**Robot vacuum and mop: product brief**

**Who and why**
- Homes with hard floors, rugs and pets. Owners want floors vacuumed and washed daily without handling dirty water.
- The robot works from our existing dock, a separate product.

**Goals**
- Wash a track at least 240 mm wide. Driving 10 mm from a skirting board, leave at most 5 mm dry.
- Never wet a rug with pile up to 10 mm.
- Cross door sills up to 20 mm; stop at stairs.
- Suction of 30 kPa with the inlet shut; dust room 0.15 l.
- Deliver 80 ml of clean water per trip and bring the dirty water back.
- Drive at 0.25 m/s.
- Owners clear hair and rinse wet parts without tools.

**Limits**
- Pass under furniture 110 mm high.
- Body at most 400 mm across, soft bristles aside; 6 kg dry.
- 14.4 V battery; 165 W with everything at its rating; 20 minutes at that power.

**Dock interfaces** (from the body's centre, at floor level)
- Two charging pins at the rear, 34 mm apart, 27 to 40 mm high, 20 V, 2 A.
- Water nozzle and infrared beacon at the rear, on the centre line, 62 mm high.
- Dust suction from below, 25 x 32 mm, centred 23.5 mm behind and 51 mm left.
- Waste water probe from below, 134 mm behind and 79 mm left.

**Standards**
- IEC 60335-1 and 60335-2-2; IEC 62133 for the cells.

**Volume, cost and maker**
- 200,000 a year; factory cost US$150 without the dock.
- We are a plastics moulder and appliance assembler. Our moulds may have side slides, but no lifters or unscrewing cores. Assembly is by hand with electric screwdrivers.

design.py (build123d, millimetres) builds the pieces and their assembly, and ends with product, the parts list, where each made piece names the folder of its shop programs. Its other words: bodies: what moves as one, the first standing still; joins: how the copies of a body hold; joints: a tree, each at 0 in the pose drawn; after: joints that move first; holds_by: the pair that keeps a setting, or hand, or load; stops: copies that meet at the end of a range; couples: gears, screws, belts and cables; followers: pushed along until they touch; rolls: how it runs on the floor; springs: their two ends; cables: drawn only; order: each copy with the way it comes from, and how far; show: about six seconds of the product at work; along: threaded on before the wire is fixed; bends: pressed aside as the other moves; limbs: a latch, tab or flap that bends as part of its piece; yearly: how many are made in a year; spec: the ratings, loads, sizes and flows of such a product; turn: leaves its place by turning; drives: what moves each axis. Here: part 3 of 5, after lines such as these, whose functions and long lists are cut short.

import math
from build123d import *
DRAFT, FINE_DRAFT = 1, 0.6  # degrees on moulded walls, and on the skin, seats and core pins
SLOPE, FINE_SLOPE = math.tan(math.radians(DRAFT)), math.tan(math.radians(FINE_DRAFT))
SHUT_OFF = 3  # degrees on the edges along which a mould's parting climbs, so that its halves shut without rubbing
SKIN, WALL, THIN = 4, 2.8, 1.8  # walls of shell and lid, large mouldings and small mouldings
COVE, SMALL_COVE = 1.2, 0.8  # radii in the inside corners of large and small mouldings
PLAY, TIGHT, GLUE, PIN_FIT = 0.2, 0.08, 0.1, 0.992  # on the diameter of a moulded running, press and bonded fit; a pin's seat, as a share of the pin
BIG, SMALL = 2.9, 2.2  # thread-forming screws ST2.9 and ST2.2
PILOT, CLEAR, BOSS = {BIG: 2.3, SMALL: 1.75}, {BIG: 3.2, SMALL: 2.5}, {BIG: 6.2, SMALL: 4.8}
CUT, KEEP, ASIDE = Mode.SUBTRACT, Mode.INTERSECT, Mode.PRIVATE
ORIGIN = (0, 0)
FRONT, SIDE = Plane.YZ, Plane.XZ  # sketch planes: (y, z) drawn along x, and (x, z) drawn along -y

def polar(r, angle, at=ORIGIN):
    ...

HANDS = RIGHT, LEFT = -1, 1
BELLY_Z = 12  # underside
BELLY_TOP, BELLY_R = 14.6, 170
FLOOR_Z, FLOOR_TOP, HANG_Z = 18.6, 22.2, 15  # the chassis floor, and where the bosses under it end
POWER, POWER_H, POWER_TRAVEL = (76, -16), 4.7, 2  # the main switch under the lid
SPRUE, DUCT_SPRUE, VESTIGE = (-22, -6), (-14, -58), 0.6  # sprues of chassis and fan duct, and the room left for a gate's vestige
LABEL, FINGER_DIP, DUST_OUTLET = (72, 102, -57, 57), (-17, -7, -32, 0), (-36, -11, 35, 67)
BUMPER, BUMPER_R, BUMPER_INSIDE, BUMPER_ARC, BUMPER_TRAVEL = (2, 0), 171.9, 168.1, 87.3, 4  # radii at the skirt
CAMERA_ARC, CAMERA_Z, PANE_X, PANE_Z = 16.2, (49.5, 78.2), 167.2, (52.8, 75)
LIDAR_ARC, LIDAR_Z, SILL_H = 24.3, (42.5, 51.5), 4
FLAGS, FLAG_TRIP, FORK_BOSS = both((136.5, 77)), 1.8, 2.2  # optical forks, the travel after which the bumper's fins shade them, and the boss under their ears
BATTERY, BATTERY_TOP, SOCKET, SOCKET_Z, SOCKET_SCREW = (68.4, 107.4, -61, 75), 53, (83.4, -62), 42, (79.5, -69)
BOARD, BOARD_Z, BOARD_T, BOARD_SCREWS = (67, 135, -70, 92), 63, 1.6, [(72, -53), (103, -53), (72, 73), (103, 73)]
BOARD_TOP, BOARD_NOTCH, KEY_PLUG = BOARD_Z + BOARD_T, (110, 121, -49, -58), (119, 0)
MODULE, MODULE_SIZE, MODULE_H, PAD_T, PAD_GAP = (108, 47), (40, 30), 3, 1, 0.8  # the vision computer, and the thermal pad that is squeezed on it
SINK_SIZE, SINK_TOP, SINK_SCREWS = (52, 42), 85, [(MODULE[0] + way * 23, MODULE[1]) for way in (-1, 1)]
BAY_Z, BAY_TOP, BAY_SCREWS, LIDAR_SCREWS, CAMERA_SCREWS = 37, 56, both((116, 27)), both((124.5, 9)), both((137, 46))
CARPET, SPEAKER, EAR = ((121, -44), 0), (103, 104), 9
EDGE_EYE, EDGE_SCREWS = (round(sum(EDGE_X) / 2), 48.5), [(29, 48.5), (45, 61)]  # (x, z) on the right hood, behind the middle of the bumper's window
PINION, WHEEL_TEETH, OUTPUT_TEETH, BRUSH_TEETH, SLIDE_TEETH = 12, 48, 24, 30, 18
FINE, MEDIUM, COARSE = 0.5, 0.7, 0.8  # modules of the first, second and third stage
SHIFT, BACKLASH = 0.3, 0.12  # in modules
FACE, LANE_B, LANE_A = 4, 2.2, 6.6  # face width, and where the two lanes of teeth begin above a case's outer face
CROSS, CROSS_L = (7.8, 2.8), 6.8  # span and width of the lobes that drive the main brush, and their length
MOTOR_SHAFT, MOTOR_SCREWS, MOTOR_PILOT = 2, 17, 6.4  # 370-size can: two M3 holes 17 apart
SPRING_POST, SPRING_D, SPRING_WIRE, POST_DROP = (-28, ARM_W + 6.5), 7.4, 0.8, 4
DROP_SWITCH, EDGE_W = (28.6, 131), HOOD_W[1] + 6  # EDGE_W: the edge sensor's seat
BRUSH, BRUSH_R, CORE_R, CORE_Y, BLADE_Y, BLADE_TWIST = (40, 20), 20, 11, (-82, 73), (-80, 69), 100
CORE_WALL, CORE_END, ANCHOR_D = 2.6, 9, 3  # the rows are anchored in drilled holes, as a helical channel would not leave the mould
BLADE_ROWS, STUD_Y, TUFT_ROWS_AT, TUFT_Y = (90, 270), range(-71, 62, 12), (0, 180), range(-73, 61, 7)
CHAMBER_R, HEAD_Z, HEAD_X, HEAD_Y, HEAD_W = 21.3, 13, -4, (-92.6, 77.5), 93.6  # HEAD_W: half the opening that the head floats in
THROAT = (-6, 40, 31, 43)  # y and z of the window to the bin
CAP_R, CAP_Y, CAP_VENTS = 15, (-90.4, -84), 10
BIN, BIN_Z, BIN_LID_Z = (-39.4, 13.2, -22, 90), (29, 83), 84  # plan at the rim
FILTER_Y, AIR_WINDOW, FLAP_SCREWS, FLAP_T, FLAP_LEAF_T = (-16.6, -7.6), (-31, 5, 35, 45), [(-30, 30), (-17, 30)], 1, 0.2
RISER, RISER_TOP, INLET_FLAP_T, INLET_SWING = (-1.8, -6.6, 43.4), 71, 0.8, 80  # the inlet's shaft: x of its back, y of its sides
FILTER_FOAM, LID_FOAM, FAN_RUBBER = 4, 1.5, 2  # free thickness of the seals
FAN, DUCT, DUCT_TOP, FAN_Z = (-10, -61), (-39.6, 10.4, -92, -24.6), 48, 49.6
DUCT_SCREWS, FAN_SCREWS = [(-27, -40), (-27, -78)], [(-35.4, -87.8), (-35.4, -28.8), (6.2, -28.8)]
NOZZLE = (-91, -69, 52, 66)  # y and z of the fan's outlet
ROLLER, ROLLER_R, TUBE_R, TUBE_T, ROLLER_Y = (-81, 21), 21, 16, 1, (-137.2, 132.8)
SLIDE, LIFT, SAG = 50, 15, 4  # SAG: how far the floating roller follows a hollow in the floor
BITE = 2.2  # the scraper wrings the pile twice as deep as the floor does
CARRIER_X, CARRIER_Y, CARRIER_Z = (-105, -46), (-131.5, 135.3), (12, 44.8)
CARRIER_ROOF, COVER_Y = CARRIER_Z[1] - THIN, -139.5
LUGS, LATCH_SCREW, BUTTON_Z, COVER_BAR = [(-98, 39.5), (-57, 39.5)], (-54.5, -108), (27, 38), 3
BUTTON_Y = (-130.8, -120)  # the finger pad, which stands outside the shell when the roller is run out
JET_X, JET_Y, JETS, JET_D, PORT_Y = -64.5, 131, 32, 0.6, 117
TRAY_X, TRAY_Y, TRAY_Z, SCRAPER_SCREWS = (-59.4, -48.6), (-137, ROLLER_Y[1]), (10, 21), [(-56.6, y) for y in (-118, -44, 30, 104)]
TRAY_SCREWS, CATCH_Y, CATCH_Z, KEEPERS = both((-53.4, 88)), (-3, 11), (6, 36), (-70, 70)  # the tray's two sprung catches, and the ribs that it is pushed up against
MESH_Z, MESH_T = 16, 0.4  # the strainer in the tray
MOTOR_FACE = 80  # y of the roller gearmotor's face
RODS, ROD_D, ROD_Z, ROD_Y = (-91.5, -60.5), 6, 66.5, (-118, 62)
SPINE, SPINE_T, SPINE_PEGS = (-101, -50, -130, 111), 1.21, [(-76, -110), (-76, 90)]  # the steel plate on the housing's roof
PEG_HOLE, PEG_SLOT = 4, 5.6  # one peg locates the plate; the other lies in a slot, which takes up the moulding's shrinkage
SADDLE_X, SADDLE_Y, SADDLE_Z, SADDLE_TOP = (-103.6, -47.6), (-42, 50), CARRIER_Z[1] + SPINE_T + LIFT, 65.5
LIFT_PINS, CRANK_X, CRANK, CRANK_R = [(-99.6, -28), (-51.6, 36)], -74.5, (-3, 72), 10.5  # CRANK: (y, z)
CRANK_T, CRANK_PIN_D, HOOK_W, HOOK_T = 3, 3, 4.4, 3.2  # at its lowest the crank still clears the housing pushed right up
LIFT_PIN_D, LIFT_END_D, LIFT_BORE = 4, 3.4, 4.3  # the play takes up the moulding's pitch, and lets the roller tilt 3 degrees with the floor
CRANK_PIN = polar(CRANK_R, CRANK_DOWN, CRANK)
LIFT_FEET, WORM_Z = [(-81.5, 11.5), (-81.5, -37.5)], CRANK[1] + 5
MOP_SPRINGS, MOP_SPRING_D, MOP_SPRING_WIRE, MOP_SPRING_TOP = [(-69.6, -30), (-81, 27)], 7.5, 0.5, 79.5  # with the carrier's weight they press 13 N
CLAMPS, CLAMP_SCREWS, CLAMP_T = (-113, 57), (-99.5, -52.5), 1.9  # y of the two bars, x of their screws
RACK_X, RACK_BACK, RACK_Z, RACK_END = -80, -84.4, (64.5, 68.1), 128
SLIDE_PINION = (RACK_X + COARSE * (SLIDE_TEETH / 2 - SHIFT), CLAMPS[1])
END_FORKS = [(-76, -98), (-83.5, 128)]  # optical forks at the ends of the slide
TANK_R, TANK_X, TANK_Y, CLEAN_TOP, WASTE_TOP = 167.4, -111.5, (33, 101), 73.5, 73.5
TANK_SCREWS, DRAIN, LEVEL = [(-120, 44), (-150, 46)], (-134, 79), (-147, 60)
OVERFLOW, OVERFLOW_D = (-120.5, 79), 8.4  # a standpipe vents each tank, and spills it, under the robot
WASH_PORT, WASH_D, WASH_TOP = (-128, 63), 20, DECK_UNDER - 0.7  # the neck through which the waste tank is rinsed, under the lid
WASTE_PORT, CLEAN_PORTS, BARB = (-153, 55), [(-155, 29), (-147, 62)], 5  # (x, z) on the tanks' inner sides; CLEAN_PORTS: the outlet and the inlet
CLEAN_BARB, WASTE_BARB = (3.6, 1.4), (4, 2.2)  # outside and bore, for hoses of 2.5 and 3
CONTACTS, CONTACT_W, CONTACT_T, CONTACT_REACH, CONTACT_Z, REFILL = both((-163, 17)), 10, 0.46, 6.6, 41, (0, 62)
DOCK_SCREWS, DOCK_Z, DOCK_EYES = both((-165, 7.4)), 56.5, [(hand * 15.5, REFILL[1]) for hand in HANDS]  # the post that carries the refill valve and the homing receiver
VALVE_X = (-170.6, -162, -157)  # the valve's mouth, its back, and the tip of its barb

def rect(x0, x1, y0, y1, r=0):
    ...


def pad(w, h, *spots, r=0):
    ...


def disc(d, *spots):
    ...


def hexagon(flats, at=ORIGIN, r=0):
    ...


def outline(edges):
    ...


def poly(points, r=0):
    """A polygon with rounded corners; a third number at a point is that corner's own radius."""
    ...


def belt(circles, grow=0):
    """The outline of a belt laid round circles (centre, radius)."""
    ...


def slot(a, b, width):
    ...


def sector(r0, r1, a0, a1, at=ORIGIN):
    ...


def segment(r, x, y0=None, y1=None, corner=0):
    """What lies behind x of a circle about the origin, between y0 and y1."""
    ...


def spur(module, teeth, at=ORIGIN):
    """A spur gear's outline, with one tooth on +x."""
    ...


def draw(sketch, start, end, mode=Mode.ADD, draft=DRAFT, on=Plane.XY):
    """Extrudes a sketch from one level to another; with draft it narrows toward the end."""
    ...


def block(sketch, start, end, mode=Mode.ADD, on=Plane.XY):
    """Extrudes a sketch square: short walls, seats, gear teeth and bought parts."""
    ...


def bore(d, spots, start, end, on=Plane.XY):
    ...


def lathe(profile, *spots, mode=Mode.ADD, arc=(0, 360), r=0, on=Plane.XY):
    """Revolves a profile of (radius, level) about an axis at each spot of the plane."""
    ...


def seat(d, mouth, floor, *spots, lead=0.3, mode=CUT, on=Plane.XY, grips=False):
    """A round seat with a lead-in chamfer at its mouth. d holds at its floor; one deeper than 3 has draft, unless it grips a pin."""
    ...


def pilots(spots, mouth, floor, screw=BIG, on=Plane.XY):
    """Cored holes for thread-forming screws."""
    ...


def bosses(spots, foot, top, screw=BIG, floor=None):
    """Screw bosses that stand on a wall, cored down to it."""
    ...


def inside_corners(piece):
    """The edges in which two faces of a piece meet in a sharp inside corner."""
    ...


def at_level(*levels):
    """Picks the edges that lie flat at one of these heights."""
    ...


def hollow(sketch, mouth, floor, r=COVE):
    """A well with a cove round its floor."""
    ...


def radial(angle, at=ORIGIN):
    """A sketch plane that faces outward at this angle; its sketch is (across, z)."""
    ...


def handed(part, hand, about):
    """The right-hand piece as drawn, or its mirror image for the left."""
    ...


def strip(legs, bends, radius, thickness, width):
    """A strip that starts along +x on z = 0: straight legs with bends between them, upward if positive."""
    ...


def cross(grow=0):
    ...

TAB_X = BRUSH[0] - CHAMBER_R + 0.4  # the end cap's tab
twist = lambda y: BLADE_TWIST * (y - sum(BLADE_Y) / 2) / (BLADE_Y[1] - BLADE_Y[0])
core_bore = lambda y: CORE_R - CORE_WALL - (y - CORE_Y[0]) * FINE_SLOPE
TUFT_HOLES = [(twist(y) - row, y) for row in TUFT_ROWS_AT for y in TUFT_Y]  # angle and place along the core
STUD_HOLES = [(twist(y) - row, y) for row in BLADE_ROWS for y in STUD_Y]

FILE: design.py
def make_brush_core(drilled=True):
    """Along z, which runs to the robot's left."""
    y0, y1 = CORE_Y
    with BuildPart() as core:
        lathe([(0, y1), (CORE_R, y1, 1), (CORE_R, y0), (0, y0)])
        lathe([(0, y0), (core_bore(y0), y0), (core_bore(y1 - CORE_END), y1 - CORE_END, 1), (0, y1 - CORE_END)], mode=CUT)
        lathe([(6, y1), (CORE_R - 2, y1), (CORE_R - 2.2, y1 - CROSS_L), (6.2, y1 - CROSS_L)], mode=CUT)
        draw(cross(0.12), y1, y1 - CROSS_L - 0.2, CUT)
        if drilled:
            add([block(disc(ANCHOR_D, (0, y)), CORE_R + 1, 6, ASIDE, radial(angle)) for angle, y in TUFT_HOLES + STUD_HOLES], mode=CUT)
    return core.part


def twisted(section, y0=BLADE_Y[0], y1=BLADE_Y[1]):
    return Solid.extrude_linear_with_rotation(section.rotate(Axis.Z, twist(y0)).moved(Location((0, 0, y0))), (0, 0, y0), (0, 0, y1 - y0), twist(y1) - twist(y0))


def make_blade(root=4, tip=1.2):
    """A helical strip that stands on the core; barbed studs button it through the core's wall."""
    foot, r = [polar(CORE_R + 0.02, way * math.degrees(root / 2 / CORE_R)) for way in (1, 0, -1)], ANCHOR_D / 2
    run = [foot[2], (BRUSH_R, -tip / 2), (BRUSH_R, tip / 2), foot[0]]
    with BuildPart() as blade:
        add(twisted(outline([Edge.make_three_point_arc(*foot), *(Edge.make_line(a, b) for a, b in zip(run, run[1:]))])))
        for y in STUD_Y:
            neck = core_bore(y) - 0.3
            lathe([(0, CORE_R + 0.5), (r, CORE_R + 0.5), (r, neck), (r + 0.4, neck), (r - 0.4, neck - 1.4), (0, neck - 1.4)], (0, y), on=radial(twist(y)))
    return blade.part


def make_brush_tuft():
    """A bundle of nylon that fans out from its staple, along z from the brush's axis."""
    with BuildPart() as tuft:
        block(disc(ANCHOR_D), CORE_R - CORE_WALL, CORE_R + 0.6)
        add(Solid.make_loft([pad(*size)[0].outer_wire().moved(Location((0, 0, r))) for size, r in (((2, 2), CORE_R + 0.3), ((3.2, 6.8), BRUSH_R - 0.1))]))
    return tuft.part


def make_brush_plug():
    y0, r = CORE_Y[0], CORE_R - CORE_WALL
    with BuildPart() as plug:
        lathe([(0, y0 - 2), (2.3, y0 - 2), (3.1, y0 - 1.2), (CORE_R, y0 - 1.2), (CORE_R, y0), (r - GLUE / 2, y0), (r - GLUE / 2 - 0.07, y0 + 6), (r - 1.6, y0 + 6),
               (r - 1.8, y0 + 0.6), (3.5, y0 + 0.6), (3.3, y0 + 6), (0, y0 + 6)])
        seat(3 * PIN_FIT, y0 - 2, y0 + 4, grips=True)
    return plug.part


def make_brush_cap():
    """Vents let a side draught steer hair into the suction path."""
    y0, y1 = CAP_Y
    with BuildPart() as cap:
        draw(disc(2 * CAP_R), y0, y1)
        draw(rect(TAB_X - BRUSH[0], 1 - CAP_R, 0.05, BRUSH[1] - HEAD_Z - 0.05, 0.6), y0, y1 - 2)
        lathe([(5.3, y1), (CAP_R - 1.7, y1), (CAP_R - 1.9, y0 + THIN), (5.5, y0 + THIN)], mode=CUT)
        block([sector(7.4, 12.4, 360 / CAP_VENTS * k - 12, 360 / CAP_VENTS * k + 12) for k in range(CAP_VENTS)], y0, y0 + THIN, CUT)
        seat(7 + GLUE, y1, y1 - 3)  # 683 bearing
        bore(5.4, [ORIGIN], y0 + 1, y1 - 3)
    return cap.part


def make_washer(outer, inner, thickness):
    """A flat ring of felt or steel."""
    with BuildPart() as ring:
        block(disc(outer), 0, thickness)
        bore(inner, [ORIGIN], 0, thickness)
    return ring.part


def make_bellows():
    """Along z, from the brush housing back to the bin."""
    t0, t1, z0, z1 = THROAT
    ring = lambda g: rect((t0 - t1) / 2 - g, (t1 - t0) / 2 + g, (z0 - z1) / 2 - g, (z1 - z0) / 2 + g, 3 + g)
    with BuildPart() as bellows:
        block(ring(0.15), -THIN, 0)
        block(ring(1.4), 0, 1.2)
        draw(ring(2.75), 5.2, 1.2, draft=20)
        block(ring(-1.1), -THIN, 1.2, CUT)
        draw(ring(1.65), 5.2, 1.2, CUT, 20)
    return bellows.part


# ---------------------------------------------------------------- bin and fan
def bin_plan(grow=0):
    return rect(BIN[0] - grow, BIN[1] + grow, BIN[2] - grow, BIN[3] + grow, max(4.5 + grow, 0.5))


BIN_CATCHES, BIN_WALL = [(x, y) for x in BIN[:2] for y in (4, 64)], 2.4
FILTER_X = (BIN[0] + BIN_WALL + 1.2, BIN[1] - BIN_WALL - 1.2)


def flap_outline(grow=0):
    d0, d1, e0, e1 = DUST_OUTLET
    return rect(d0 + 1.5 - grow, d1 - 1.5 + grow, e0 - grow, e1 - 2 + grow, 2 + grow)


bin_inlet = lambda: rect(THROAT[0] + 3, THROAT[1], THROAT[2] + 1.5, THROAT[3], 3)


def make_bin():
    (z0, z1), (d0, d1, e0, e1) = BIN_Z, DUST_OUTLET
    with BuildPart() as bin_:
        draw(bin_plan(), z1, z0)
        draw(bin_plan(0.8), z1, z1 - 6)
        draw(bin_plan(-BIN_WALL), z1, z0 + BIN_WALL, CUT, FINE_DRAFT)
        draw([rect(a, b, FILTER_Y[1], FILTER_Y[1] + 2.2) for a, b in ((FILTER_X[0] - 1.6, FILTER_X[0] + 2.6), (FILTER_X[1] - 2.6, FILTER_X[1] + 1.6))], z0 + BIN_WALL,
             z1 - 14, draft=FINE_DRAFT)
        block(rect(d0 + 4, d1 - 4, e0 + 3, e1 - 5, 3), z0, z0 + BIN_WALL, CUT)
        ramp = poly([(e0 - 1, z0), (e1, z0), (e1, z0 + FLAP_T - 0.4), (e0 + 7, z0 + FLAP_T), (e0 - 1, z0 + FLAP_T)])  # the flap's seat falls toward its tip, which preloads the leaf
        add(block(flap_outline(0.3), z0, z0 + FLAP_T, ASIDE) & block(ramp, d0, d1, ASIDE, FRONT), mode=CUT)
        draw(disc(4.9, *FLAP_SCREWS), z0 + BIN_WALL, z0 + 8.2)
        draw(rect(RISER[0], BIN[1] - 1.6, *RISER[1:]), z0 + BIN_WALL, RISER_TOP, draft=FINE_DRAFT)  # leads the air in above the dirt
        draw(rect(RISER[0] + 1.9, BIN[1] - BIN_WALL - 0.4, RISER[1] + 2.6, RISER[2] - 2, 1.5), RISER_TOP, z0 + BIN_WALL, CUT, FINE_DRAFT)
        seat_of_filter = lambda edge: abs((edge @ 0.5).Y - FILTER_Y[1]) < 0.5
        fillet([edge for edge in inside_corners(bin_) if z0 + BIN_WALL - 0.1 < (edge @ 0.5).Z < z1 - 26 and not seat_of_filter(edge)], SMALL_COVE)
        pilots(FLAP_SCREWS, z0, z0 + 7, SMALL)
        block(bin_inlet(), BIN[1] - 3.7, BIN[1] + 1, CUT, FRONT)
        block(rect(*AIR_WINDOW, 3), -BIN[2] - 3.7, -BIN[2] + 1, CUT, SIDE)
    return bin_.part


BIN_MIDDLE, BIN_HOOK_Z = (BIN[0] + BIN[1]) / 2, BIN_Z[1] - 6.05


def at_catch(x, y, section):
    """A section (outward, z) across one of the bin lid's catches, which taper toward their tips."""
    side = poly([(x + math.copysign(1, x - BIN_MIDDLE) * a, z) for a, z in section])
    return block(side, -y - 5, -y + 5, ASIDE, SIDE) & draw(pad(8, 8.8, (x, y)), BIN_LID_Z + BIN_WALL, BIN_HOOK_Z - 3, ASIDE, SHUT_OFF)


hook_window = lambda x, y: at_catch(x, y, [(-0.75, BIN_LID_Z + BIN_WALL), (1.05, BIN_LID_Z + BIN_WALL), (0.9, BIN_HOOK_Z), (-0.2, BIN_HOOK_Z)])


def make_bin_lid():
    z, middle, catch = BIN_LID_Z, BIN_MIDDLE, BIN_HOOK_Z
    with BuildPart() as lid:
        block(rect(BIN[0] - 2.3, BIN[1] + 2.3, BIN[2] - 0.8, BIN[3] + 0.8, 5), z, z + BIN_WALL)
        block(bin_plan(-BIN_WALL - 0.15), z, z - 3)
        block(bin_plan(-BIN_WALL - 1.6), z, z - 3, CUT)
        for x, y in BIN_CATCHES:
            add(at_catch(x, y, [(0.2, z), (2.2, z), (2.05, catch - 2.1), (1.1, catch - 2.1), (0.2, catch - 0.6)]))
            add(hook_window(x, y), mode=CUT)
        draw([rect(middle - 1, middle + 1, 14, 54), *(rect(middle - 9, middle + 9, y - 1, y + 1) for y in (14, 54))], z + BIN_WALL, z + 5.8)  # grip
    return lid.part


def make_lid_gasket():
    with BuildPart() as gasket:
        block(bin_plan(0.7), 0, LID_FOAM)
        block(bin_plan(-BIN_WALL), 0, LID_FOAM, CUT)
    return gasket.part


def make_bin_flap():
    """Is held shut by its leaf, and drawn tight by the fan; the dock's suction opens it."""
    with BuildPart() as flap:
        block(flap_outline(), 0, FLAP_T)
    return flap.part


INLET_FLAP = (RISER[0] + 0.6, BIN[1] - BIN_WALL - 0.9, RISER[1] + 1.3, RISER[2])  # x of its free edge and of its hinge, y of its sides


def make_inlet_flap():
    """Lies on the inlet's shaft, its upright edge bonded to the bin's front wall; the draught lifts it, and it falls shut when the fan stops."""
    (x0, x1, y0, y1), z = INLET_FLAP, RISER_TOP
    with BuildPart() as flap:
        block(poly([(x0, z), (BIN[1], z), (BIN[1], z + 9), (x1, z + 9), (x1, z + INLET_FLAP_T), (x0, z + INLET_FLAP_T)]), -y1, -y0, on=SIDE)
        draw(bin_plan(-BIN_WALL), BIN_Z[1], BIN_Z[0] + BIN_WALL, KEEP, FINE_DRAFT)  # follows the wall
    return flap.part


def make_flap_leaf():
    d0, d1, _, e1 = DUST_OUTLET
    with BuildPart() as leaf:
        block(rect(d0 + 1.5, d1 - 1.5, FLAP_SCREWS[0][1] - 3.2, e1 - 2, 2), 0, FLAP_LEAF_T)
        bore(CLEAR[SMALL], FLAP_SCREWS, 0, FLAP_LEAF_T)
    return leaf.part

FILTER_H = BIN_Z[1] - BIN_Z[0] - BIN_WALL - 2.2
FILTER_TOP = (0, BIN_Z[0] + BIN_WALL + FILTER_H)


def make_filter_frame():
    """Its bars face the fan, and back the pleats."""
    x0, x1 = FILTER_X
    with BuildPart() as frame:
        draw(rect(x0, x1, 0, FILTER_H, 1.5), 0, FILTER_Y[1] - FILTER_Y[0])
        draw(rect(x0 + 1.7, x1 - 1.7, 1.7, FILTER_H - 1.7, 1), FILTER_Y[1] - FILTER_Y[0], 1.2, CUT)
        block(pad(18.6, 20.6, *((x, z) for x in ((x0 + x1) / 2 - 10.3, (x0 + x1) / 2 + 10.3) for z in (FILTER_H / 2 - 11.2, FILTER_H / 2 + 11.2)), r=1), 0, 1.2, CUT)
    return frame.part


def make_filter_media():
    x0, x1 = FILTER_X[0] + 2, FILTER_X[1] - 2
    crests = [(x0 + (x1 - x0) * k / 20, 1.2 + 6.6 * (k % 2)) for k in range(21)]
    with BuildPart() as media:
        block(poly([*crests, *((x, z + 1) for x, z in crests[::-1])]), -2, 2 - FILTER_H, on=SIDE)
    return media.part


def make_filter_gasket():
    """Seals the frame against the bin's end wall, round the window."""
    x0, x1 = FILTER_X
    with BuildPart() as gasket:
        block(rect(x0, x1, 0, FILTER_H, 1.5), 0, FILTER_FOAM)
        block(rect(x0 + 3.4, x1 - 3.4, 3.4, FILTER_H - 3.4, 1), 0, FILTER_FOAM, CUT)
    return gasket.part


def make_fan_duct():
    x0, x1, y0, y1 = DUCT
    with BuildPart() as duct:
        draw(rect(*DUCT, 4), DUCT_TOP, FLOOR_TOP)
        fillet(duct.edges().filter_by(at_level(FLOOR_TOP)), COVE + 2)
        hollow(rect(x0 + 2.6, x1 - 2.6, y0 + 2.6, y1 - 2.6, 2), DUCT_TOP, FLOOR_TOP + 2.4)
        bosses(FAN_SCREWS, FLOOR_TOP + 2.4, DUCT_TOP, floor=FLOOR_TOP + 2.4)
        block(disc(4.6, *FAN_SCREWS), DUCT_TOP, FAN_Z)  # the fan is screwed down on these, which squeezes its gasket by a fifth
        bore(CLEAR[BIG], FAN_SCREWS, DUCT_TOP, FAN_Z)
        bore(CLEAR[BIG], DUCT_SCREWS, FLOOR_TOP, FLOOR_TOP + 2.4)
        block(rect(AIR_WINDOW[0], 2, *AIR_WINDOW[2:], 3), -y1 - 1, -y1 + 3.2, CUT, SIDE)
    return duct.part


def make_fan_gasket():
    with BuildPart() as gasket:
        block(rect(DUCT[0] - 0.6, DUCT[1] + 0.6, DUCT[2] - 0.6, DUCT[3] + 0.6, 4), 0, FAN_RUBBER)
        block([*disc(34, FAN), *disc(4.8, *FAN_SCREWS)], 0, FAN_RUBBER, CUT)
    return gasket.part


def make_bin_gasket():
    x0, x1, z0, z1 = AIR_WINDOW
    with BuildPart() as gasket:
        block(rect(x0 - 4, x1 + 2, z0 - 3, z1 + 3, 4), 0, 5)
        block(rect(x0, 2, z0, z1, 3), 0, 5, CUT)
    return gasket.part


def nozzle(grow=0):
    y0, y1, z0, z1 = NOZZLE
    return rect(y0 - grow, y1 + grow, z0 - grow, z1 + grow, 2 + grow)


def make_exhaust():
    """A silencer that is bonded over the fan's outlet; along z from there."""
    y0, y1, z0, z1 = NOZZLE
    with BuildPart() as exhaust:
        draw(nozzle(2), -6, 28)
        draw(nozzle(0.15), -6, 26.4, CUT)
        block(pad(8.8, z1 - z0 - 2.4, *(((y0 + y1) / 2 + way * 5.5, (z0 + z1) / 2) for way in (-1, 1)), r=1), 26, 28, CUT)
    return exhaust.part


# ---------------------------------------------------------------- roller housing
YOKE_X, HOOK_Z = (CRANK_X + CRANK_T + 0.4, CRANK_X + CRANK_T + 0.4 + HOOK_W), CRANK_PIN[1] + CRANK_PIN_D / 2
YOKE_Y = (CRANK[0] + 1.5, CRANK[0] + CRANK_R + 8.5)
SUMP = (sum(TRAY_X) / 2, PORT_Y)  # the pipe that empties the tray
SLEEVE_R = 14.5
hook_gap = lambda: rect(YOKE_Y[0] - 3, CRANK[0] + CRANK_R + 2.1, CARRIER_Z[1] + 0.6, HOOK_Z, 1.2)  # the crank only lifts, so the roller is free to rise
button_window = lambda: rect(CARRIER_Y[0] - 1, BUTTON_Y[1] + 0.4, BUTTON_Z[0] - 0.3, BUTTON_Z[1] + 0.3)


def carrier_section(inset=0, foot=CARRIER_Z[0]):
    (x0, x1), top = CARRIER_X, CARRIER_Z[1] - inset
    lean = lambda z: (z - CARRIER_Z[0]) * SLOPE
    return poly([(x0 + inset + lean(foot), foot), (x1 - inset - lean(foot), foot), (x1 - inset - lean(top), top, 3.5 - inset),
                 (x0 + inset + lean(top), top, 3.5 - inset)])


def barb(spot, foot, top, outer):
    """A spigot that the stretched hose grips."""
    draw(disc(outer + 2 * SLOPE * (top - foot), spot), foot, top)


catch_slot = lambda y: draw(rect(CARRIER_X[1] - 4, CARRIER_X[1] + 1.4, y + CATCH_Y[0] - 1.5, y + CATCH_Y[1] + 1.5), CARRIER_Z[0], CATCH_Z[1] + VESTIGE, ASIDE, SHUT_OFF)
sleeve_notch = lambda: (draw(rect(ROLLER[0] - SLEEVE_R - 0.2, ROLLER[0] + SLEEVE_R + 0.2, CARRIER_Y[1] - 3, CARRIER_Y[1] + 4), CARRIER_Z[0], ROLLER[1], ASIDE)
                        + block(disc(2 * SLEEVE_R + 0.08, ROLLER), -CARRIER_Y[1] - 4, 3 - CARRIER_Y[1], ASIDE, SIDE))


def make_roller_housing():
    (x0, x1), (y0, y1), (z0, z1) = CARRIER_X, CARRIER_Y, CARRIER_Z
    with BuildPart() as housing:
        add(block(carrier_section(), -y1 - 1, -y0, ASIDE, SIDE) & draw(rect(x0 - 5, x1 + 5, y0 - 5, y1), z0, z1 + 1, ASIDE))
        add(block(carrier_section(THIN), -y1, -y0, ASIDE, SIDE) & draw(rect(x0 - 5, x1 + 5, y0 - 5, y1 - THIN), z0, z1, ASIDE), mode=CUT)
        fillet(inside_corners(housing), SMALL_COVE)
        draw([rect(x - back, x + 3, *ends) for (x, _), back in zip(LUGS, (5.2, 3)) for ends in ((y0 + 0.2, y0 + 8), (y1 - 9, y1 - 1.2))], CARRIER_ROOF, LUGS[0][1] - 2.6)
        draw(disc(7.2, *LIFT_PINS), CARRIER_ROOF, 37.4)
        bosses(TRAY_SCREWS, CARRIER_ROOF, CATCH_Z[1], SMALL)
        add([catch_slot(y) for _, y in TRAY_SCREWS], mode=CUT)
        draw([rect(TRAY_X[1] - 5, x1 - 1.4, y - 1.2, y + 1.2) for y in KEEPERS], CARRIER_ROOF, TRAY_Z[1] + 0.05)
        fillet([edge for edge in inside_corners(housing) if abs(abs((edge @ 0.5).Y) - KEEPERS[1]) < 2 and (edge @ 0.5).Z > TRAY_Z[1] + 1], SMALL_COVE)
        draw([rect(TRAY_X[1] - 4.4, TRAY_X[1] - 1.45, y - 0.75, y + 0.75) for y in KEEPERS], TRAY_Z[1] + 0.05, MESH_Z + MESH_T + 0.1)
        block(button_window(), x1 - 3, x1 + 1, CUT, FRONT)
        draw(disc(MOP_SPRING_D - 1.4, *MOP_SPRINGS), z1, z1 + LIFT - 1)  # pegs that guide the springs
        draw(disc(3, *MOP_SPRINGS), z1 + LIFT - 1, z1, CUT, FINE_DRAFT)
        bosses([LATCH_SCREW], CARRIER_ROOF, BUTTON_Z[1], SMALL, CARRIER_ROOF + 0.5)
        draw(disc(6, SUMP), CARRIER_ROOF, TRAY_Z[0] + 3.5, draft=FINE_DRAFT)
        block(disc(PEG_HOLE - 0.1, *SPINE_PEGS), z1, z1 + 1)
        barb(SUMP, z1, z1 + 7, WASTE_BARB[0])
        barb((JET_X, PORT_Y), z1, z1 + 7, CLEAN_BARB[0])
        seat(WASTE_BARB[1], TRAY_Z[0] + 3.5, z1 + 7, SUMP, lead=0.1)
        seat(CLEAN_BARB[1], CARRIER_ROOF, z1 + 7, (JET_X, PORT_Y))
        draw(rect(*YOKE_X, *YOKE_Y), z1, HOOK_Z + HOOK_T, draft=FINE_DRAFT)
        block(hook_gap(), YOKE_X[0] - 1, YOKE_X[1] + 1, CUT, FRONT)
        seat(LIFT_END_D * PIN_FIT, z1, 37.4, *LIFT_PINS, lead=0.1, grips=True)
        add(sleeve_notch(), mode=CUT)
        pilots(LUGS, -y1, 8.4 - y1, SMALL, SIDE)
        seat(3.1, -y0 - 0.1, -y0 - 7, *LUGS, on=SIDE)
    return housing.part


SPINE_CUTS = [(CRANK_X - 1, YOKE_X[1] + 1, YOKE_Y[0] - 1, YOKE_Y[1] + 1), *((x - 3, x + 3, y - 3, y + 3) for x, y in LIFT_PINS)]


def make_spine():
    """Keeps the open housing straight under the roller's load."""
    with BuildPart() as spine:
        block(rect(*SPINE), 0, SPINE_T)
        block([*(rect(*cut, 1) for cut in SPINE_CUTS), *disc(MOP_SPRING_D + 1, *MOP_SPRINGS)], 0, SPINE_T, CUT)
        block([*disc(PEG_HOLE, SPINE_PEGS[0]), *pad(PEG_HOLE, PEG_SLOT, SPINE_PEGS[1], r=1.5)], 0, SPINE_T, CUT)
    return spine.part


def make_jet_bar():
    """A channel under the housing's roof."""
    z, pitch = CARRIER_ROOF - 4.4, 2 * (JET_Y - 4) / (JETS - 1)
    with BuildPart() as bar:
        draw(rect(JET_X - 3.4, JET_X + 3.4, -JET_Y, JET_Y, 2), CARRIER_ROOF, z)
        draw(rect(JET_X - 1.9, JET_X + 1.9, 1.5 - JET_Y, JET_Y - 1.5, 1), CARRIER_ROOF, z + 1.5, CUT)
        bore(JET_D, [(JET_X, 4 - JET_Y + pitch * k) for k in range(JETS)], z, z + 2)
    return bar.part


def tray_plan(inset=0):
    return rect(TRAY_X[0] + inset, TRAY_X[1] - inset, TRAY_Y[0] + inset, TRAY_Y[1] - inset, max(2 - inset, 0.6))


def make_tray():
    """Comes out by hand for rinsing. Water runs through the strainer on its ledge, and along the floor to the pipe."""
    z0, z1 = TRAY_Z
    with BuildPart() as tray:
        draw(tray_plan(), z1, z0)
        draw(tray_plan(1.3), z1, MESH_Z, CUT)
        draw(tray_plan(2.1), MESH_Z, z0 + 1.5, CUT)
        bosses(SCRAPER_SCREWS, z0 + 1.5, z1, SMALL)
    return tray.part


def make_strainer():
    with BuildPart() as mesh:
        block(tray_plan(1.45), 0, MESH_T)
        block([*disc(5.6, SUMP), *(slot((x, y), (x - 3, y), 5.2) for x, y in SCRAPER_SCREWS)], 0, MESH_T, CUT)
    return mesh.part


SCRAPER_T, SCRAPER_X = 0.46, (ROLLER[0] + ROLLER_R - BITE, SCRAPER_SCREWS[0][0] + 2.3)


def make_scraper():
    """Its rear edge stands in the pile over the roller's whole length."""
    with BuildPart() as scraper:
        block(rect(*SCRAPER_X, *TRAY_Y), 0, SCRAPER_T)
        block([*disc(CLEAR[SMALL], *SCRAPER_SCREWS), *pad(5.6, 8, (SCRAPER_X[1], SUMP[1]), r=1)], 0, SCRAPER_T, CUT)
    return scraper.part


def make_tray_catch():
    """A sprung blade in the housing's front wall, about its screw. It hooks under the tray, and a fingertip pushes it forward."""
    (y0, y1), (z0, z1), back, hook = CATCH_Y, CATCH_Z, TRAY_X[1] + 0.3 - TRAY_SCREWS[0][0], TRAY_Z[0] - 0.05
    with BuildPart() as catch:
        draw(rect(back, back + 1.7, y0, y1), z1, z0, draft=FINE_DRAFT)
        block(poly([(y0, y0, 2), (back + 0.8, y0 + 0.2), (back + 0.8, -y0), (y0, -y0, 2)]), z1 - 1.6, z1)
        block(poly([(back + 0.8, hook), (back - 1.25, hook), (back - 1.2, hook - 0.6), (back + 0.8, z0 + 0.2)]), 0.6 - y1, -y0 - 0.6, on=SIDE)
        bore(CLEAR[SMALL], [ORIGIN], z1 - 1.6, z1)
    return catch.part


def end_face(grow=0, front=CARRIER_X[1], foot=CARRIER_Z[0]):
    """The outline of the end cover: square above, and round about the roller."""
    (x, z), top = ROLLER, CARRIER_Z[1] + grow
    return poly([(CARRIER_X[0] - grow, top, 3.5 + grow), (CARRIER_X[0] - grow, 3 - grow, 20 + grow), (x + ROLLER_R - 1 + grow, 3 - grow, 8),
                 (x + ROLLER_R - 1 + grow, foot - grow), (front + grow, foot - grow, 1.5), (front + grow, top, 3.5 + grow)])


def make_end_cover():
    """Along z, which runs to the robot's right."""
    outer, inner, (x0, x1) = -COVER_Y, -CARRIER_Y[0], CARRIER_X
    with BuildPart() as cover:
        block(end_face(), outer - 2, outer)
        draw(carrier_section(), outer - 2, inner)
        draw(carrier_section(THIN, CARRIER_Z[0] - 2), inner, outer - 2, CUT)
        draw(disc(5, *LUGS), outer - 2, inner)
        draw(disc(3, *LUGS), inner, inner - 6, draft=FINE_DRAFT)
        draw(disc(2.2, *LUGS), outer, inner + 1.5, CUT)
        draw(disc(13, ROLLER), outer - 2, inner - 0.5)
        seat(9 + GLUE, inner - 0.5, inner + 3.5, ROLLER)  # 684 bearing
        bore(7, [ROLLER], inner + 3.5, outer - 2)
        block(rect(x1 - 3, x1 + 1, BUTTON_Z[0] - 0.3, BUTTON_Z[1] + 0.3), inner + COVER_BAR, outer, CUT)
    return cover.part


FELT_OUTLINE = [(-104, 44, 3), (-104, 19, 3), (-50, 19, 3), (-50, 44, 3)]


def make_end_felt():
    with BuildPart() as felt:
        block(poly(FELT_OUTLINE), 0, 1)
    return felt.part


def make_cover_button():
    """A sprung blade under the housing's roof; its pad stands proud of the front wall, and its hook in the end cover's window."""
    (x, y), (z0, z1), face, hook = LATCH_SCREW, BUTTON_Z, CARRIER_X[1] - THIN - 0.75, CARRIER_Y[0] - COVER_BAR - 0.1
    with BuildPart() as button:
        block([rect(x - 3, face - 0.1, y - 2.6, y + 12, 1), rect(face - 1, face + 0.25, y + 8, y + 11)], z1 - 1.6, z1)  # the heel bears on the wall, so that the foot cannot turn
        draw(poly([(face - 1.4, y + 3), (face - 1.4, COVER_Y + 2.3), (face - 0.2, COVER_Y + 2.3), (face + 1.4, COVER_Y + 4.2), (face + 1.4, hook), (face, hook),
                   (face, y + 3)]), z1, z0, draft=FINE_DRAFT)
        draw(rect(face - 1, CARRIER_X[1] + 0.6, *BUTTON_Y, 0.8), z1, z0, draft=FINE_DRAFT)
        draw(rect(face, CARRIER_X[1] - 0.7, BUTTON_Y[0] + 1.3, BUTTON_Y[1] - 1.3), z1, z0, CUT, FINE_DRAFT)
        bore(CLEAR[SMALL], [LATCH_SCREW], z1 - 1.6, z1)
    return button.part


# ---------------------------------------------------------------- roller; along z, which runs to the robot's left
SLEEVE_LUGS = [(x - ROLLER[0], ROLLER[1] - z) for x, z in LUGS]
BORE_R = TUBE_R - TUBE_T
DRIVE_Y, DRIVE_HEX = (MOTOR_FACE - 16, MOTOR_FACE - 5), 19
SEAL_D, NOSE_Y = 8, DRIVE_Y[1] - 5  # the sleeve's nose carries a 688 bearing
DOG_FLOOR = NOSE_Y - 0.4


def make_motor_sleeve():
    """Reaches into the roller's tube without touching it, and carries it by the bearing on its nose."""
    y = CARRIER_Y[1]
    with BuildPart() as sleeve:
        block(belt([(ORIGIN, 16.5), (SLEEVE_LUGS[0], 3), (SLEEVE_LUGS[1], 3)]), y, y + THIN)
        draw(disc(2 * SLEEVE_R - 0.3), y, MOTOR_FACE - 2, draft=FINE_DRAFT)
        draw(disc(25.6), y + THIN, MOTOR_FACE, CUT, FINE_DRAFT)
        lathe([(0, MOTOR_FACE - 2), (5.3, MOTOR_FACE - 2), (5.2, DRIVE_Y[1]), (3.98, DRIVE_Y[1]), (3.98, NOSE_Y + 0.3), (3.7, NOSE_Y), (0, NOSE_Y)])
        seat(SEAL_D - PLAY, MOTOR_FACE, MOTOR_FACE - 2.2)
        seat(4.6, MOTOR_FACE - 2.2, NOSE_Y, lead=0.1)
        bore(3.2, [(-MOTOR_SCREWS / 2, 0), (MOTOR_SCREWS / 2, 0)], MOTOR_FACE - 2, MOTOR_FACE)
        bore(CLEAR[SMALL], SLEEVE_LUGS, y, y + THIN)
    return sleeve.part


def d_shaft(d, across):
    """A round section with one flat."""
    half = math.degrees(math.acos(2 * across / d - 1))
    return outline([Edge.make_three_point_arc(polar(d / 2, half), (-d / 2, 0), polar(d / 2, -half)), Edge.make_line(polar(d / 2, -half), polar(d / 2, half))])


d_bore = lambda d: d_shaft(d + 0.04, d - 0.46)  # slips over a gearmotor's shaft, and is bonded there


def make_drive_dog():
    """A hexagonal cup that runs on the sleeve's bearing; it centres the roller and turns it."""
    with BuildPart() as dog:
        block(hexagon(DRIVE_HEX, r=COVE), *DRIVE_Y)
        bore(16.04, [ORIGIN], DOG_FLOOR, DRIVE_Y[1])  # 688 bearing
        block(d_bore(4), *DRIVE_Y, CUT)
    return dog.part


def make_drive_plug():
    floor, mouth = DRIVE_Y[0] - 1, DRIVE_Y[1] - 1
    with BuildPart() as plug:
        draw(disc(2 * BORE_R - GLUE), floor - THIN, mouth, draft=FINE_DRAFT)
        fillet(plug.edges().filter_by(at_level(floor - THIN)), COVE)
        draw(hexagon(DRIVE_HEX + 0.3, r=COVE), mouth, floor, CUT, FINE_DRAFT)
        fillet(plug.edges().filter_by(at_level(floor)), SMALL_COVE)
        block(disc(8), floor, DRIVE_Y[0] - 0.4)  # bears the roller's end thrust
        lathe([(0, mouth), (10.6, mouth), (9.4, mouth - 1.2), (0, mouth - 1.2)], mode=CUT)
        draw([sector(11.4, BORE_R - 1.6, 60 * k + 14, 60 * k + 46) for k in range(6)], mouth, floor, CUT, FINE_DRAFT)
    return plug.part


def make_idle_plug():
    y = CARRIER_Y[0] + 1
    with BuildPart() as plug:
        lathe([(0, y + 8), (3.9, y + 8), (4.1, y + 2.6, SMALL_COVE), (BORE_R - 0.15, y + 2.6, SMALL_COVE + THIN), (BORE_R - GLUE / 2, ROLLER_Y[0]),
               (BORE_R - 1.7, ROLLER_Y[0]), (BORE_R - 1.9, y + 0.6, SMALL_COVE), (2.8, y + 0.6), (2.7, y - 0.4), (0, y - 0.4)])
        seat(4 * PIN_FIT, y - 0.4, y + 6.5, grips=True)
    return plug.part


def make_tube(r, wall):
    """The roller's tube, or its pile."""
    with BuildPart() as tube:
        lathe([(r - wall, ROLLER_Y[0]), (r, ROLLER_Y[0]), (r, ROLLER_Y[1]), (r - wall, ROLLER_Y[1])])
    return tube.part


# ---------------------------------------------------------------- slide and lift
LIFT_FOOT_Z, PIN_HEAD = CRANK[1] - 4.5, SADDLE_TOP + SAG
PIN_PROFILE = [(0, 37.6), (1.4, 37.6), (LIFT_END_D / 2, 38.1), (LIFT_END_D / 2, CARRIER_Z[1]), (LIFT_PIN_D / 2, CARRIER_Z[1]), (LIFT_PIN_D / 2, PIN_HEAD), (3.4, PIN_HEAD),
               (3.4, PIN_HEAD + 1), (3, PIN_HEAD + 1.4), (0, PIN_HEAD + 1.4)]


def rack_outline():
    """A bar with teeth toward +x; one gap faces the pinion at home."""
    pitch, lean, y = math.pi * COARSE, math.tan(math.radians(20)), SLIDE_PINION[1]
    half = lambda rise: (pitch / 2 - BACKLASH * COARSE) / 2 - rise * lean
    tip, root, back = COARSE, -1.25 * COARSE, RACK_BACK
    teeth = [(RACK_X + rise, y + pitch * (k + 0.5) + way * half(rise)) for k in range(-2, round(SLIDE / pitch) + 2)
             for rise, way in ((root, -1), (tip, -1), (tip, 1), (root, 1))]
    return poly([(back, SADDLE_Y[1] - 12), (RACK_X + root, SADDLE_Y[1] - 12), *teeth, (RACK_X + root, RACK_END - 12), (back, RACK_END - 12)])


SADDLE_PLATE, VANE_Z = SADDLE_Z + 2.2, RACK_Z[0] + 2  # the top of the saddle's plate, and the lower edge of the vanes that shade the forks
VANE_EDGES = [[(SADDLE_Y[0] - 7, VANE_Z), (SADDLE_Y[0] - 0.2, VANE_Z), (SADDLE_Y[0], SADDLE_PLATE)], [(RACK_END - 8, RACK_Z[0]), (RACK_END - 6, VANE_Z), (RACK_END + 1, VANE_Z)]]


def make_saddle(drilled=True):
    (x0, x1), (y0, y1), plate = SADDLE_X, SADDLE_Y, SADDLE_PLATE
    ends = [(y0 + 0.2, y0 + 7), (y1 - 7, y1 - 0.2)]
    with BuildPart() as saddle:
        block(rect(x0, x1, y0, y1, 2), SADDLE_Z, plate)
        draw([rect(x - 4.9, x + 4.9, *end) for x in RODS for end in ends], plate, ROD_Z + 4.8)
        draw(disc(8, *LIFT_PINS), plate, SADDLE_TOP)
        block(rect(RACK_BACK, RACK_X - 1.25 * COARSE, y1 - 12, y1), plate, RACK_Z[0])
        draw(rack_outline(), *RACK_Z)
        block(poly([(RACK_END - 13, RACK_Z[0]), *VANE_EDGES[1], (RACK_END + 1, RACK_Z[1]), (RACK_END - 13, RACK_Z[1])]), END_FORKS[1][0] - 0.8, END_FORKS[1][0] + 0.8, on=FRONT)
        block(poly([(y0 + 5, plate), (y0 + 4, RACK_Z[1]), (y0 - 7, RACK_Z[1]), *VANE_EDGES[0]]), END_FORKS[0][0] - 0.8, END_FORKS[0][0] + 0.8, on=FRONT)
        bosses(LIFT_FEET, plate, LIFT_FOOT_Z, SMALL, SADDLE_Z)
        block(rect(CRANK_X - 0.5, YOKE_X[1] + 0.6, CRANK[0] - 8, YOKE_Y[1] + 0.6, 0.5), SADDLE_Z, plate, CUT)
        draw(disc(MOP_SPRING_D + 3.5, *MOP_SPRINGS), plate, MOP_SPRING_TOP + 1.4)
        draw(disc(MOP_SPRING_D + 1.1, *MOP_SPRINGS), SADDLE_Z, MOP_SPRING_TOP, CUT)
        if drilled:
            bore(LIFT_BORE, LIFT_PINS, SADDLE_Z, SADDLE_TOP)
            bore(ROD_D + 0.03, [(x, ROD_Z) for x in RODS], -y0, -y1, SIDE)
    return saddle.part


def make_lift_pin():
    """Its knurled end is pressed into the roller housing up to the shoulder."""
    with BuildPart() as pin:
        lathe(PIN_PROFILE)
    return pin.part


def make_crank():
    with BuildPart() as crank:
        block(belt([(ORIGIN, 4.2), ((CRANK_R, 0), CRANK_PIN_D / 2 + 1)]), 0, CRANK_T)
        block(disc(CRANK_PIN_D, (CRANK_R, 0)), CRANK_T, YOKE_X[1] - CRANK_X)
        block(d_bore(3), 0, CRANK_T, CUT)
    return crank.part


def make_slide_pinion():
    with BuildPart() as pinion:
        block(spur(COARSE, SLIDE_TEETH), 0, RACK_Z[1] - RACK_Z[0])
        block(d_bore(3), 0, FACE, CUT)
    return pinion.part


def make_rod_clamp():
    (x0, x1), middle = CLAMP_SCREWS, SLIDE_PINION[0]
    with BuildPart() as clamp:
        block(rect(x0 - 5.5, x1 + 5.5, -6, 6, 2), 0, CLAMP_T)
        block([*disc(CLEAR[BIG], (x0, 0), (x1, 0)), *disc(4, (middle, 0))], 0, CLAMP_T, CUT)
    return clamp.part


# ---------------------------------------------------------------- water and charging
def tank_plan(grow=0):
    return segment(TANK_R + grow, TANK_X + grow, TANK_Y[0] - grow, TANK_Y[1] + grow, 4 + grow)


def make_tank(hand=LEFT):
    """Waste water on the left, clean water on the right."""
    top = WASTE_TOP if hand == LEFT else CLEAN_TOP
    with BuildPart() as tank:
        draw(tank_plan(), top, FLOOR_TOP)
        ports, (outer, inner) = ([WASTE_PORT], WASTE_BARB) if hand == LEFT else (CLEAN_PORTS, CLEAN_BARB)
        draw(disc(outer + 0.3, *ports), -TANK_Y[0] - 1.5, BARB - TANK_Y[0], on=SIDE)
        seat(inner, BARB - TANK_Y[0], -TANK_Y[0] - 3.5, *ports, lead=0.1, on=SIDE)
        if hand == LEFT:
            bore(12 + GLUE, [DRAIN], FLOOR_TOP, FLOOR_TOP + 2)
        hollow(tank_plan(-2), top, FLOOR_TOP + 2, SMALL_COVE)
        draw(disc(OVERFLOW_D, OVERFLOW), FLOOR_TOP + 2, top - 3, draft=FINE_DRAFT)
        draw(disc(OVERFLOW_D - 0.5, OVERFLOW), FLOOR_TOP, BELLY_Z + 1.4, draft=FINE_DRAFT)
        draw(disc(OVERFLOW_D - 2.7, OVERFLOW), BELLY_Z + 1.4, top - 3, CUT, FINE_DRAFT)
        draw(disc(6.4, *TANK_SCREWS), FLOOR_TOP + 2, FLOOR_TOP + 8.5)
        pilots(TANK_SCREWS, FLOOR_TOP, FLOOR_TOP + 6.8)
    return handed(tank.part, -hand, Plane.XZ)


def make_tank_lid(hand=LEFT):
    with BuildPart() as lid:
        block(tank_plan(), 0, 2)
        block(tank_plan(-2.15), 0, -2)
        block(tank_plan(-3.6), 0, -2, CUT)
        if hand == LEFT:
            neck = WASH_TOP - WASTE_TOP
            draw(disc(WASH_D + 4.4, WASH_PORT), 2, neck)
            draw(disc(WASH_D + 2 * SLOPE * neck, WASH_PORT), 0, neck, CUT)
        bore(8 + GLUE, [LEVEL], 0, 2)
    return handed(lid.part, -hand, Plane.XZ)


def make_tank_plug():
    """Closes the waste tank's neck, on whose rim its flange lies at z = 0; it is pulled by the bar across its cup."""
    r = WASH_D / 2
    with BuildPart() as plug:
        lathe([(0, -6), (r - 0.4, -6), (r + 0.2, -4.6), (r + 0.3, 0), (r + 2.2, 0), (r + 2.2, 1.6), (r - 1.4, 1.6), (r - 1.7, -4.2), (0, -4.2)])
        draw(pad(2 * r - 1, 2.2), -4.2, 4)
    return plug.part


CONTACT_LEGS, CONTACT_R = (CONTACT_REACH + 4 - 1.46, CONTACT_Z - FLOOR_TOP - 1.46), 1


def make_contact():
    with BuildPart() as contact:
        strip(CONTACT_LEGS, (90,), CONTACT_R, CONTACT_T, CONTACT_W)
        bore(CLEAR[SMALL], [(4, 0)], 0, CONTACT_T)
    return contact.part


# ---------------------------------------------------------------- boards
BOARD_OUTLINE = [(BOARD[0], BOARD[2]), (BOARD_NOTCH[0], BOARD[2]), (BOARD_NOTCH[0], BOARD_NOTCH[2]), BOARD_NOTCH[1:3], (BOARD_NOTCH[1], BOARD_NOTCH[3]),
                 (BOARD[1], BOARD_NOTCH[3]), (BOARD[1], BOARD[3] - 14), (BOARD[1] - 14, BOARD[3]), (BOARD[0], BOARD[3])]
KEY_BOARD_OUTLINE, BOARD_CORNER = [(69, -25), (KEY_PLUG[0], -25), (KEY_PLUG[0], 25), (69, 25)], 1.5
POWER_LUGS = [(POWER[0] + way * 4.1, POWER[1]) for way in (-1, 1)]  # the main switch's frame is soldered into these


def make_board(corners, holes, screw, lugs=()):
    with BuildPart() as board:
        block(poly(corners, BOARD_CORNER), 0, BOARD_T)
        bore(screw, holes, 0, BOARD_T)
        if lugs:
            bore(1.5, lugs, 0, BOARD_T)
    return board.part


SINK_Z = BOARD_TOP + MODULE_H + PAD_GAP


def make_heat_sink(drilled=True):
    (length, width), base, fins = SINK_SIZE, SINK_Z + 4.4, 7
    with BuildPart() as sink:
        draw(pad(length, width, MODULE, r=3), SINK_Z, base, draft=2)
        draw(pad(length - 3, 3.4, *((MODULE[0], MODULE[1] + (width - 5) * (k / (fins - 1) - 0.5)) for k in range(fins)), r=1.4), base, SINK_TOP, draft=2.5)
        draw(disc(5.4, *SINK_SCREWS), SINK_Z, BOARD_TOP, draft=3)
        if drilled:
            bore(PILOT[BIG], SINK_SCREWS, BOARD_TOP, SINK_Z + 2.2)
    return sink.part


# ---------------------------------------------------------------- bought parts, drawn simply
def make_screw(d, length):
    """Pan head with a cross recess: thread-forming, or M3 to ISO 7045."""
    head, high, tip, point = (5.6, 2.4, 1.15, 0.36) if d == 3 else (1.9 * d, 0.83 * d, 0.1 * d, 0.8 * d)
    with BuildPart() as screw:
        lathe([(0, -length), (tip, -length), (d / 2, point - length), (d / 2, 0), (head / 2, 0), (head / 2, 0.55 * high), (0.32 * head, high), (0, high)])
        block([*pad(d, 0.22 * d), *pad(0.22 * d, d)], 0.55 * high, high, CUT)
    return screw.part


def make_dowel(d, length):
    """Plain and grooved pins, guide rods and magnets."""
    edge = min(d / 10, length / 10)
    with BuildPart() as dowel:
        lathe([(0, 0), (d / 2 - edge, 0), (d / 2, edge), (d / 2, length - edge), (d / 2 - edge, length), (0, length)])
    return dowel.part


def make_ring(inner, outer, width):
    """One ring of a ball bearing, a bush or a shaft seal."""
    with BuildPart() as ring:
        lathe([(inner / 2, 0), (outer / 2, 0), (outer / 2, width), (inner / 2, width)])
    return ring.part


def make_e_clip():
    with BuildPart() as clip:
        block(sector(1.6, 3.5, 40, 320), 0, 0.6)
    return clip.part


def make_spring(length, d=SPRING_D, wire=SPRING_WIRE):
    with BuildPart() as spring:
        lathe([(d / 2 - wire, 0), (d / 2, 0), (d / 2, length), (d / 2 - wire, length)])
    return spring.part


def make_motor(d, length, encoder=0, pilot=MOTOR_PILOT, shaft=MOTOR_SHAFT):
    """A can motor, its face on z = 0 and its shaft toward +z."""
    with BuildPart() as motor:
        lathe([(0, 0), (d / 2, 0, 0.8), (d / 2, -length, 0.5),
               *([(d / 2 - 2, -length), (d / 2 - 2, -length - encoder), (0, -length - encoder)] if encoder else [(0, -length)])])
        if pilot:
            block(disc(pilot), 0, 1.6)
        bore(shaft + 0.06, [ORIGIN], 4 - length, 2)
        bore(3, [(-MOTOR_SCREWS / 2, 0), (MOTOR_SCREWS / 2, 0)], -4, 0)
    return motor.part


def make_shaft(d, inside, out, across=0):
    """The moving part of a motor; across: the size over its flat."""
    with BuildPart() as shaft:
        block(disc(d), -inside, 0.5 if across else out)
        if across:
            block(d_shaft(d, across), 0.5, out)
        else:
            block(disc(d + 0.02), out - FACE + 0.8, out - 0.8)  # the pinion's knurled seat
    return shaft.part


def make_roller_shaft():
    with BuildPart() as shaft:
        block(disc(4), -20, MOTOR_FACE - DOG_FLOOR)
        block(d_shaft(4, 3.5), MOTOR_FACE - DOG_FLOOR, MOTOR_FACE - DRIVE_Y[0])
    return shaft.part


def make_lift_motor():
    """Worm gearmotor on a foot plate, about its output; the shaft points along +x."""
    foot, ears = LIFT_FOOT_Z - CRANK[1], [(x - CRANK_X, y - CRANK[0]) for x, y in LIFT_FEET]
    with BuildPart() as motor:
        block(slot(*ears, 7), foot, foot + 1.5)
        block(rect(-13.5, -0.5, -10, 10, 1.5), foot + 1.5, WORM_Z + 6.5 - CRANK[1])
        block(disc(12, (-7, WORM_Z - CRANK[1])), 10, 30, on=SIDE)
        bore(CLEAR[SMALL], ears, foot, foot + 1.5)
        bore(3.06, [ORIGIN], -10, 0, FRONT)
    return motor.part


def make_slide_motor():
    """Worm gearmotor on a flange, about its output; the shaft points down."""
    ears = [(x - SLIDE_PINION[0], 0) for x in CLAMP_SCREWS]
    with BuildPart() as motor:
        block(slot(*ears, 9), 0, 1.5)
        block(rect(-7, 7, -10, 10, 1.5), 1.5, 14)
        block(disc(12, (0, 7.6)), -10, -30, on=SIDE)
        bore(CLEAR[BIG], ears, 0, 1.5)
        bore(3.06, [ORIGIN], 0, 10)
    return motor.part


NOZZLE_X = FAN[0] + 36


def make_fan():
    """Volute, motor and driver of the blower, on its mounting plate."""
    z, top = FAN_Z, NOZZLE[3] + 0.6
    with BuildPart() as fan:
        block(rect(*DUCT, 4), z, z + 1.6)
        lathe([(0, z + 1), (24, z + 1), (29.6, z + 5, 3), (29.6, top, 5), (18, top), (18, 82), (20, 82), (20, 84), (0, 84)], FAN)
        block(nozzle(), FAN[0], NOZZLE_X, on=FRONT)
        lathe([(0, z), (16, z), (16, z + 3), (23, z + 3), (27.6, z + 7), (27.6, top - 4), (2.53, top - 4), (2.53, 80), (0, 80)], FAN, mode=CUT)
        block(nozzle(-1.5), FAN[0] + 4, NOZZLE_X, CUT, FRONT)
        bore(CLEAR[BIG], FAN_SCREWS, z, z + 1.6)
    return fan.part

def make_impeller():
    z, top = DUCT_TOP + 6.5, NOZZLE[3] - 4
    with BuildPart() as impeller:
        lathe([(0, z), (4, z), (6, top - 1.5), (23, top - 1.5), (23, top), (2.5, top), (2.5, 79.9), (0, 79.9)])
        block([slot(polar(9, 40 * k), polar(22, 40 * k + 41), 1) for k in range(9)], z, top - 1)
    return impeller.part


def make_battery():
    x0, x1, y0, y1 = BATTERY
    with BuildPart() as pack:
        block(rect(x0 + 0.8, x1 - 0.8, BELLY_TOP, BATTERY_TOP - 0.2, 8), -y1 + 1.4, -y0 - 1.4, on=SIDE)
    return pack.part


def make_battery_socket():
    """Stands in the end of the well; the pack slides up onto its blades."""
    (x, y), top = SOCKET, BATTERY_TOP - 1
    with BuildPart() as socket:
        block(rect(x - 5.4, x + 5.4, y - 2.6, BATTERY[2] + 1.4), SOCKET_Z, top)
        block(slot(SOCKET_SCREW, (x - 2, y - 2), 5), SOCKET_Z, SOCKET_Z + 1.5)
        bore(CLEAR[SMALL], [SOCKET_SCREW], SOCKET_Z, SOCKET_Z + 1.5)
    return socket.part


def make_lidar():
    z, middle = BAY_Z + 2, sum(LIDAR_Z) / 2
    with BuildPart() as lidar:
        block(rect(121, 130, -13, 13, 2), z, z + 1.6)
        block(poly([(128.5, -17), (146, -22.5, 4), (161, -22.5, 2), (161, 22.5, 2), (146, 22.5, 4), (128.5, 17)]), z, CAMERA_Z[0] + 3.5)
        block(rect(-20, 20, middle - 4.5, middle + 3.5, 2), 153, 162, CUT, FRONT)
        block(disc(17, (149, 0)), middle - 4.5, middle + 3.5)
        bore(CLEAR[SMALL], LIDAR_SCREWS, z, z + 1.6)
    return lidar.part


def make_camera():
    """Colour camera between a line laser and its fill light."""
    face = PANE_X - 1.6 - BUMPER_TRAVEL - 0.4
    with BuildPart() as camera:
        block(poly([(133, -50, 3), (142, -50, 3), (152, -31), (152, 31), (142, 50, 3), (133, 50, 3), (133, 30), (148, 22, 3), (148, -22, 3), (133, -30)]), BAY_TOP,
              BAY_TOP + 2)
        block(rect(-32, 32, 54, 73.5, 3), 150, face, on=FRONT)
        for y, z, d in ((0, 64.5, 15), (-21, 59.5, 7), (21, 60.5, 7.5)):
            lathe([(0, face - 1.2), (d / 5, face - 2), (d / 4, face - 1.4), (d / 2.6, face - 1.4), (d / 2.4, face - 0.7), (d / 2, face - 0.7), (d / 2, face), (0, face)],
                  (y, z), mode=CUT, on=FRONT)
        bore(CLEAR[SMALL], CAMERA_SCREWS, BAY_TOP, BAY_TOP + 2)
    return camera.part


def make_edge_sensor():
    x, z = EDGE_EYE
    with BuildPart() as sensor:
        block([slot(screw, EDGE_EYE, 7) for screw in EDGE_SCREWS], EDGE_W, EDGE_W + 1.5, on=SIDE)
        block(pad(19, 12, EDGE_EYE, r=2), EDGE_W - 4, EDGE_W + 2, on=SIDE)
        bore(6, [(x - 4.5, z), (x + 4.5, z)], EDGE_W + 1, EDGE_W + 2, SIDE)
        bore(CLEAR[SMALL], EDGE_SCREWS, EDGE_W, EDGE_W + 1.5, SIDE)
    return sensor.part


def make_dock_receiver():
    """Two infrared eyes that look back at the dock's beacon."""
    x, face = DOCK_SCREWS[0][0], VALVE_X[0] + 1.2
    with BuildPart() as receiver:
        block(rect(x - 3, x + 2.4, DOCK_EYES[0][0], DOCK_EYES[1][0]), DOCK_Z, DOCK_Z + 1.5)
        block([rect(y - 3.5, y + 3.5, DOCK_Z, z + 4, 1) for y, z in DOCK_EYES], face, x + 2.4, on=FRONT)
        bore(4.4, DOCK_EYES, face, face + 1, FRONT)
        bore(CLEAR[SMALL], DOCK_SCREWS, DOCK_Z, DOCK_Z + 1.5)
    return receiver.part


def make_refill_valve():
    mouth, back, tip = VALVE_X
    with BuildPart() as valve:
        block(slot(*DOCK_SCREWS, 5.4), DOCK_Z + 1.5, DOCK_Z + 3)
        lathe([(2.8, mouth), (3.9, mouth), (3.9, back), (CLEAN_BARB[0] / 2, back), (CLEAN_BARB[0] / 2, tip), (1, tip), (1, mouth + 3)], REFILL, on=FRONT)
        bore(CLEAR[SMALL], DOCK_SCREWS, DOCK_Z + 1.5, DOCK_Z + 3)
    return valve.part


def eared(reach):
    """A sensor's screw tab, on z = 0 toward +x."""
    block(slot(ORIGIN, (reach, 0), 5), 0, 1.5)
    bore(CLEAR[SMALL], [(reach, 0)], 0, 1.5)


def make_cliff_sensor():
    with BuildPart() as sensor:
        eared(EAR)
        block(pad(10, 7, r=1), BELLY_Z + 1.4 - FLOOR_TOP, 4)
        bore(3.4, [(-2.4, 0), (2.4, 0)], BELLY_Z + 1.4 - FLOOR_TOP, BELLY_Z + 2.4 - FLOOR_TOP)
    return sensor.part


def make_carpet_sensor():
    with BuildPart() as sensor:
        eared(EAR + 2)
        block(disc(14), BELLY_Z + 2 - FLOOR_TOP, 6)
    return sensor.part


def make_fork_sensor():
    with BuildPart() as sensor:
        block(slot((4.3, 0), (EAR, 0), 4.8), FORK_BOSS, FORK_BOSS + 1.5)
        bore(CLEAR[SMALL], [(EAR, 0)], FORK_BOSS, FORK_BOSS + 1.5)
        block(pad(3, 5, (-3.2, 0), (3.2, 0)), 0, 8)
        block(pad(9, 4.8), 0, 1.5)
    return sensor.part
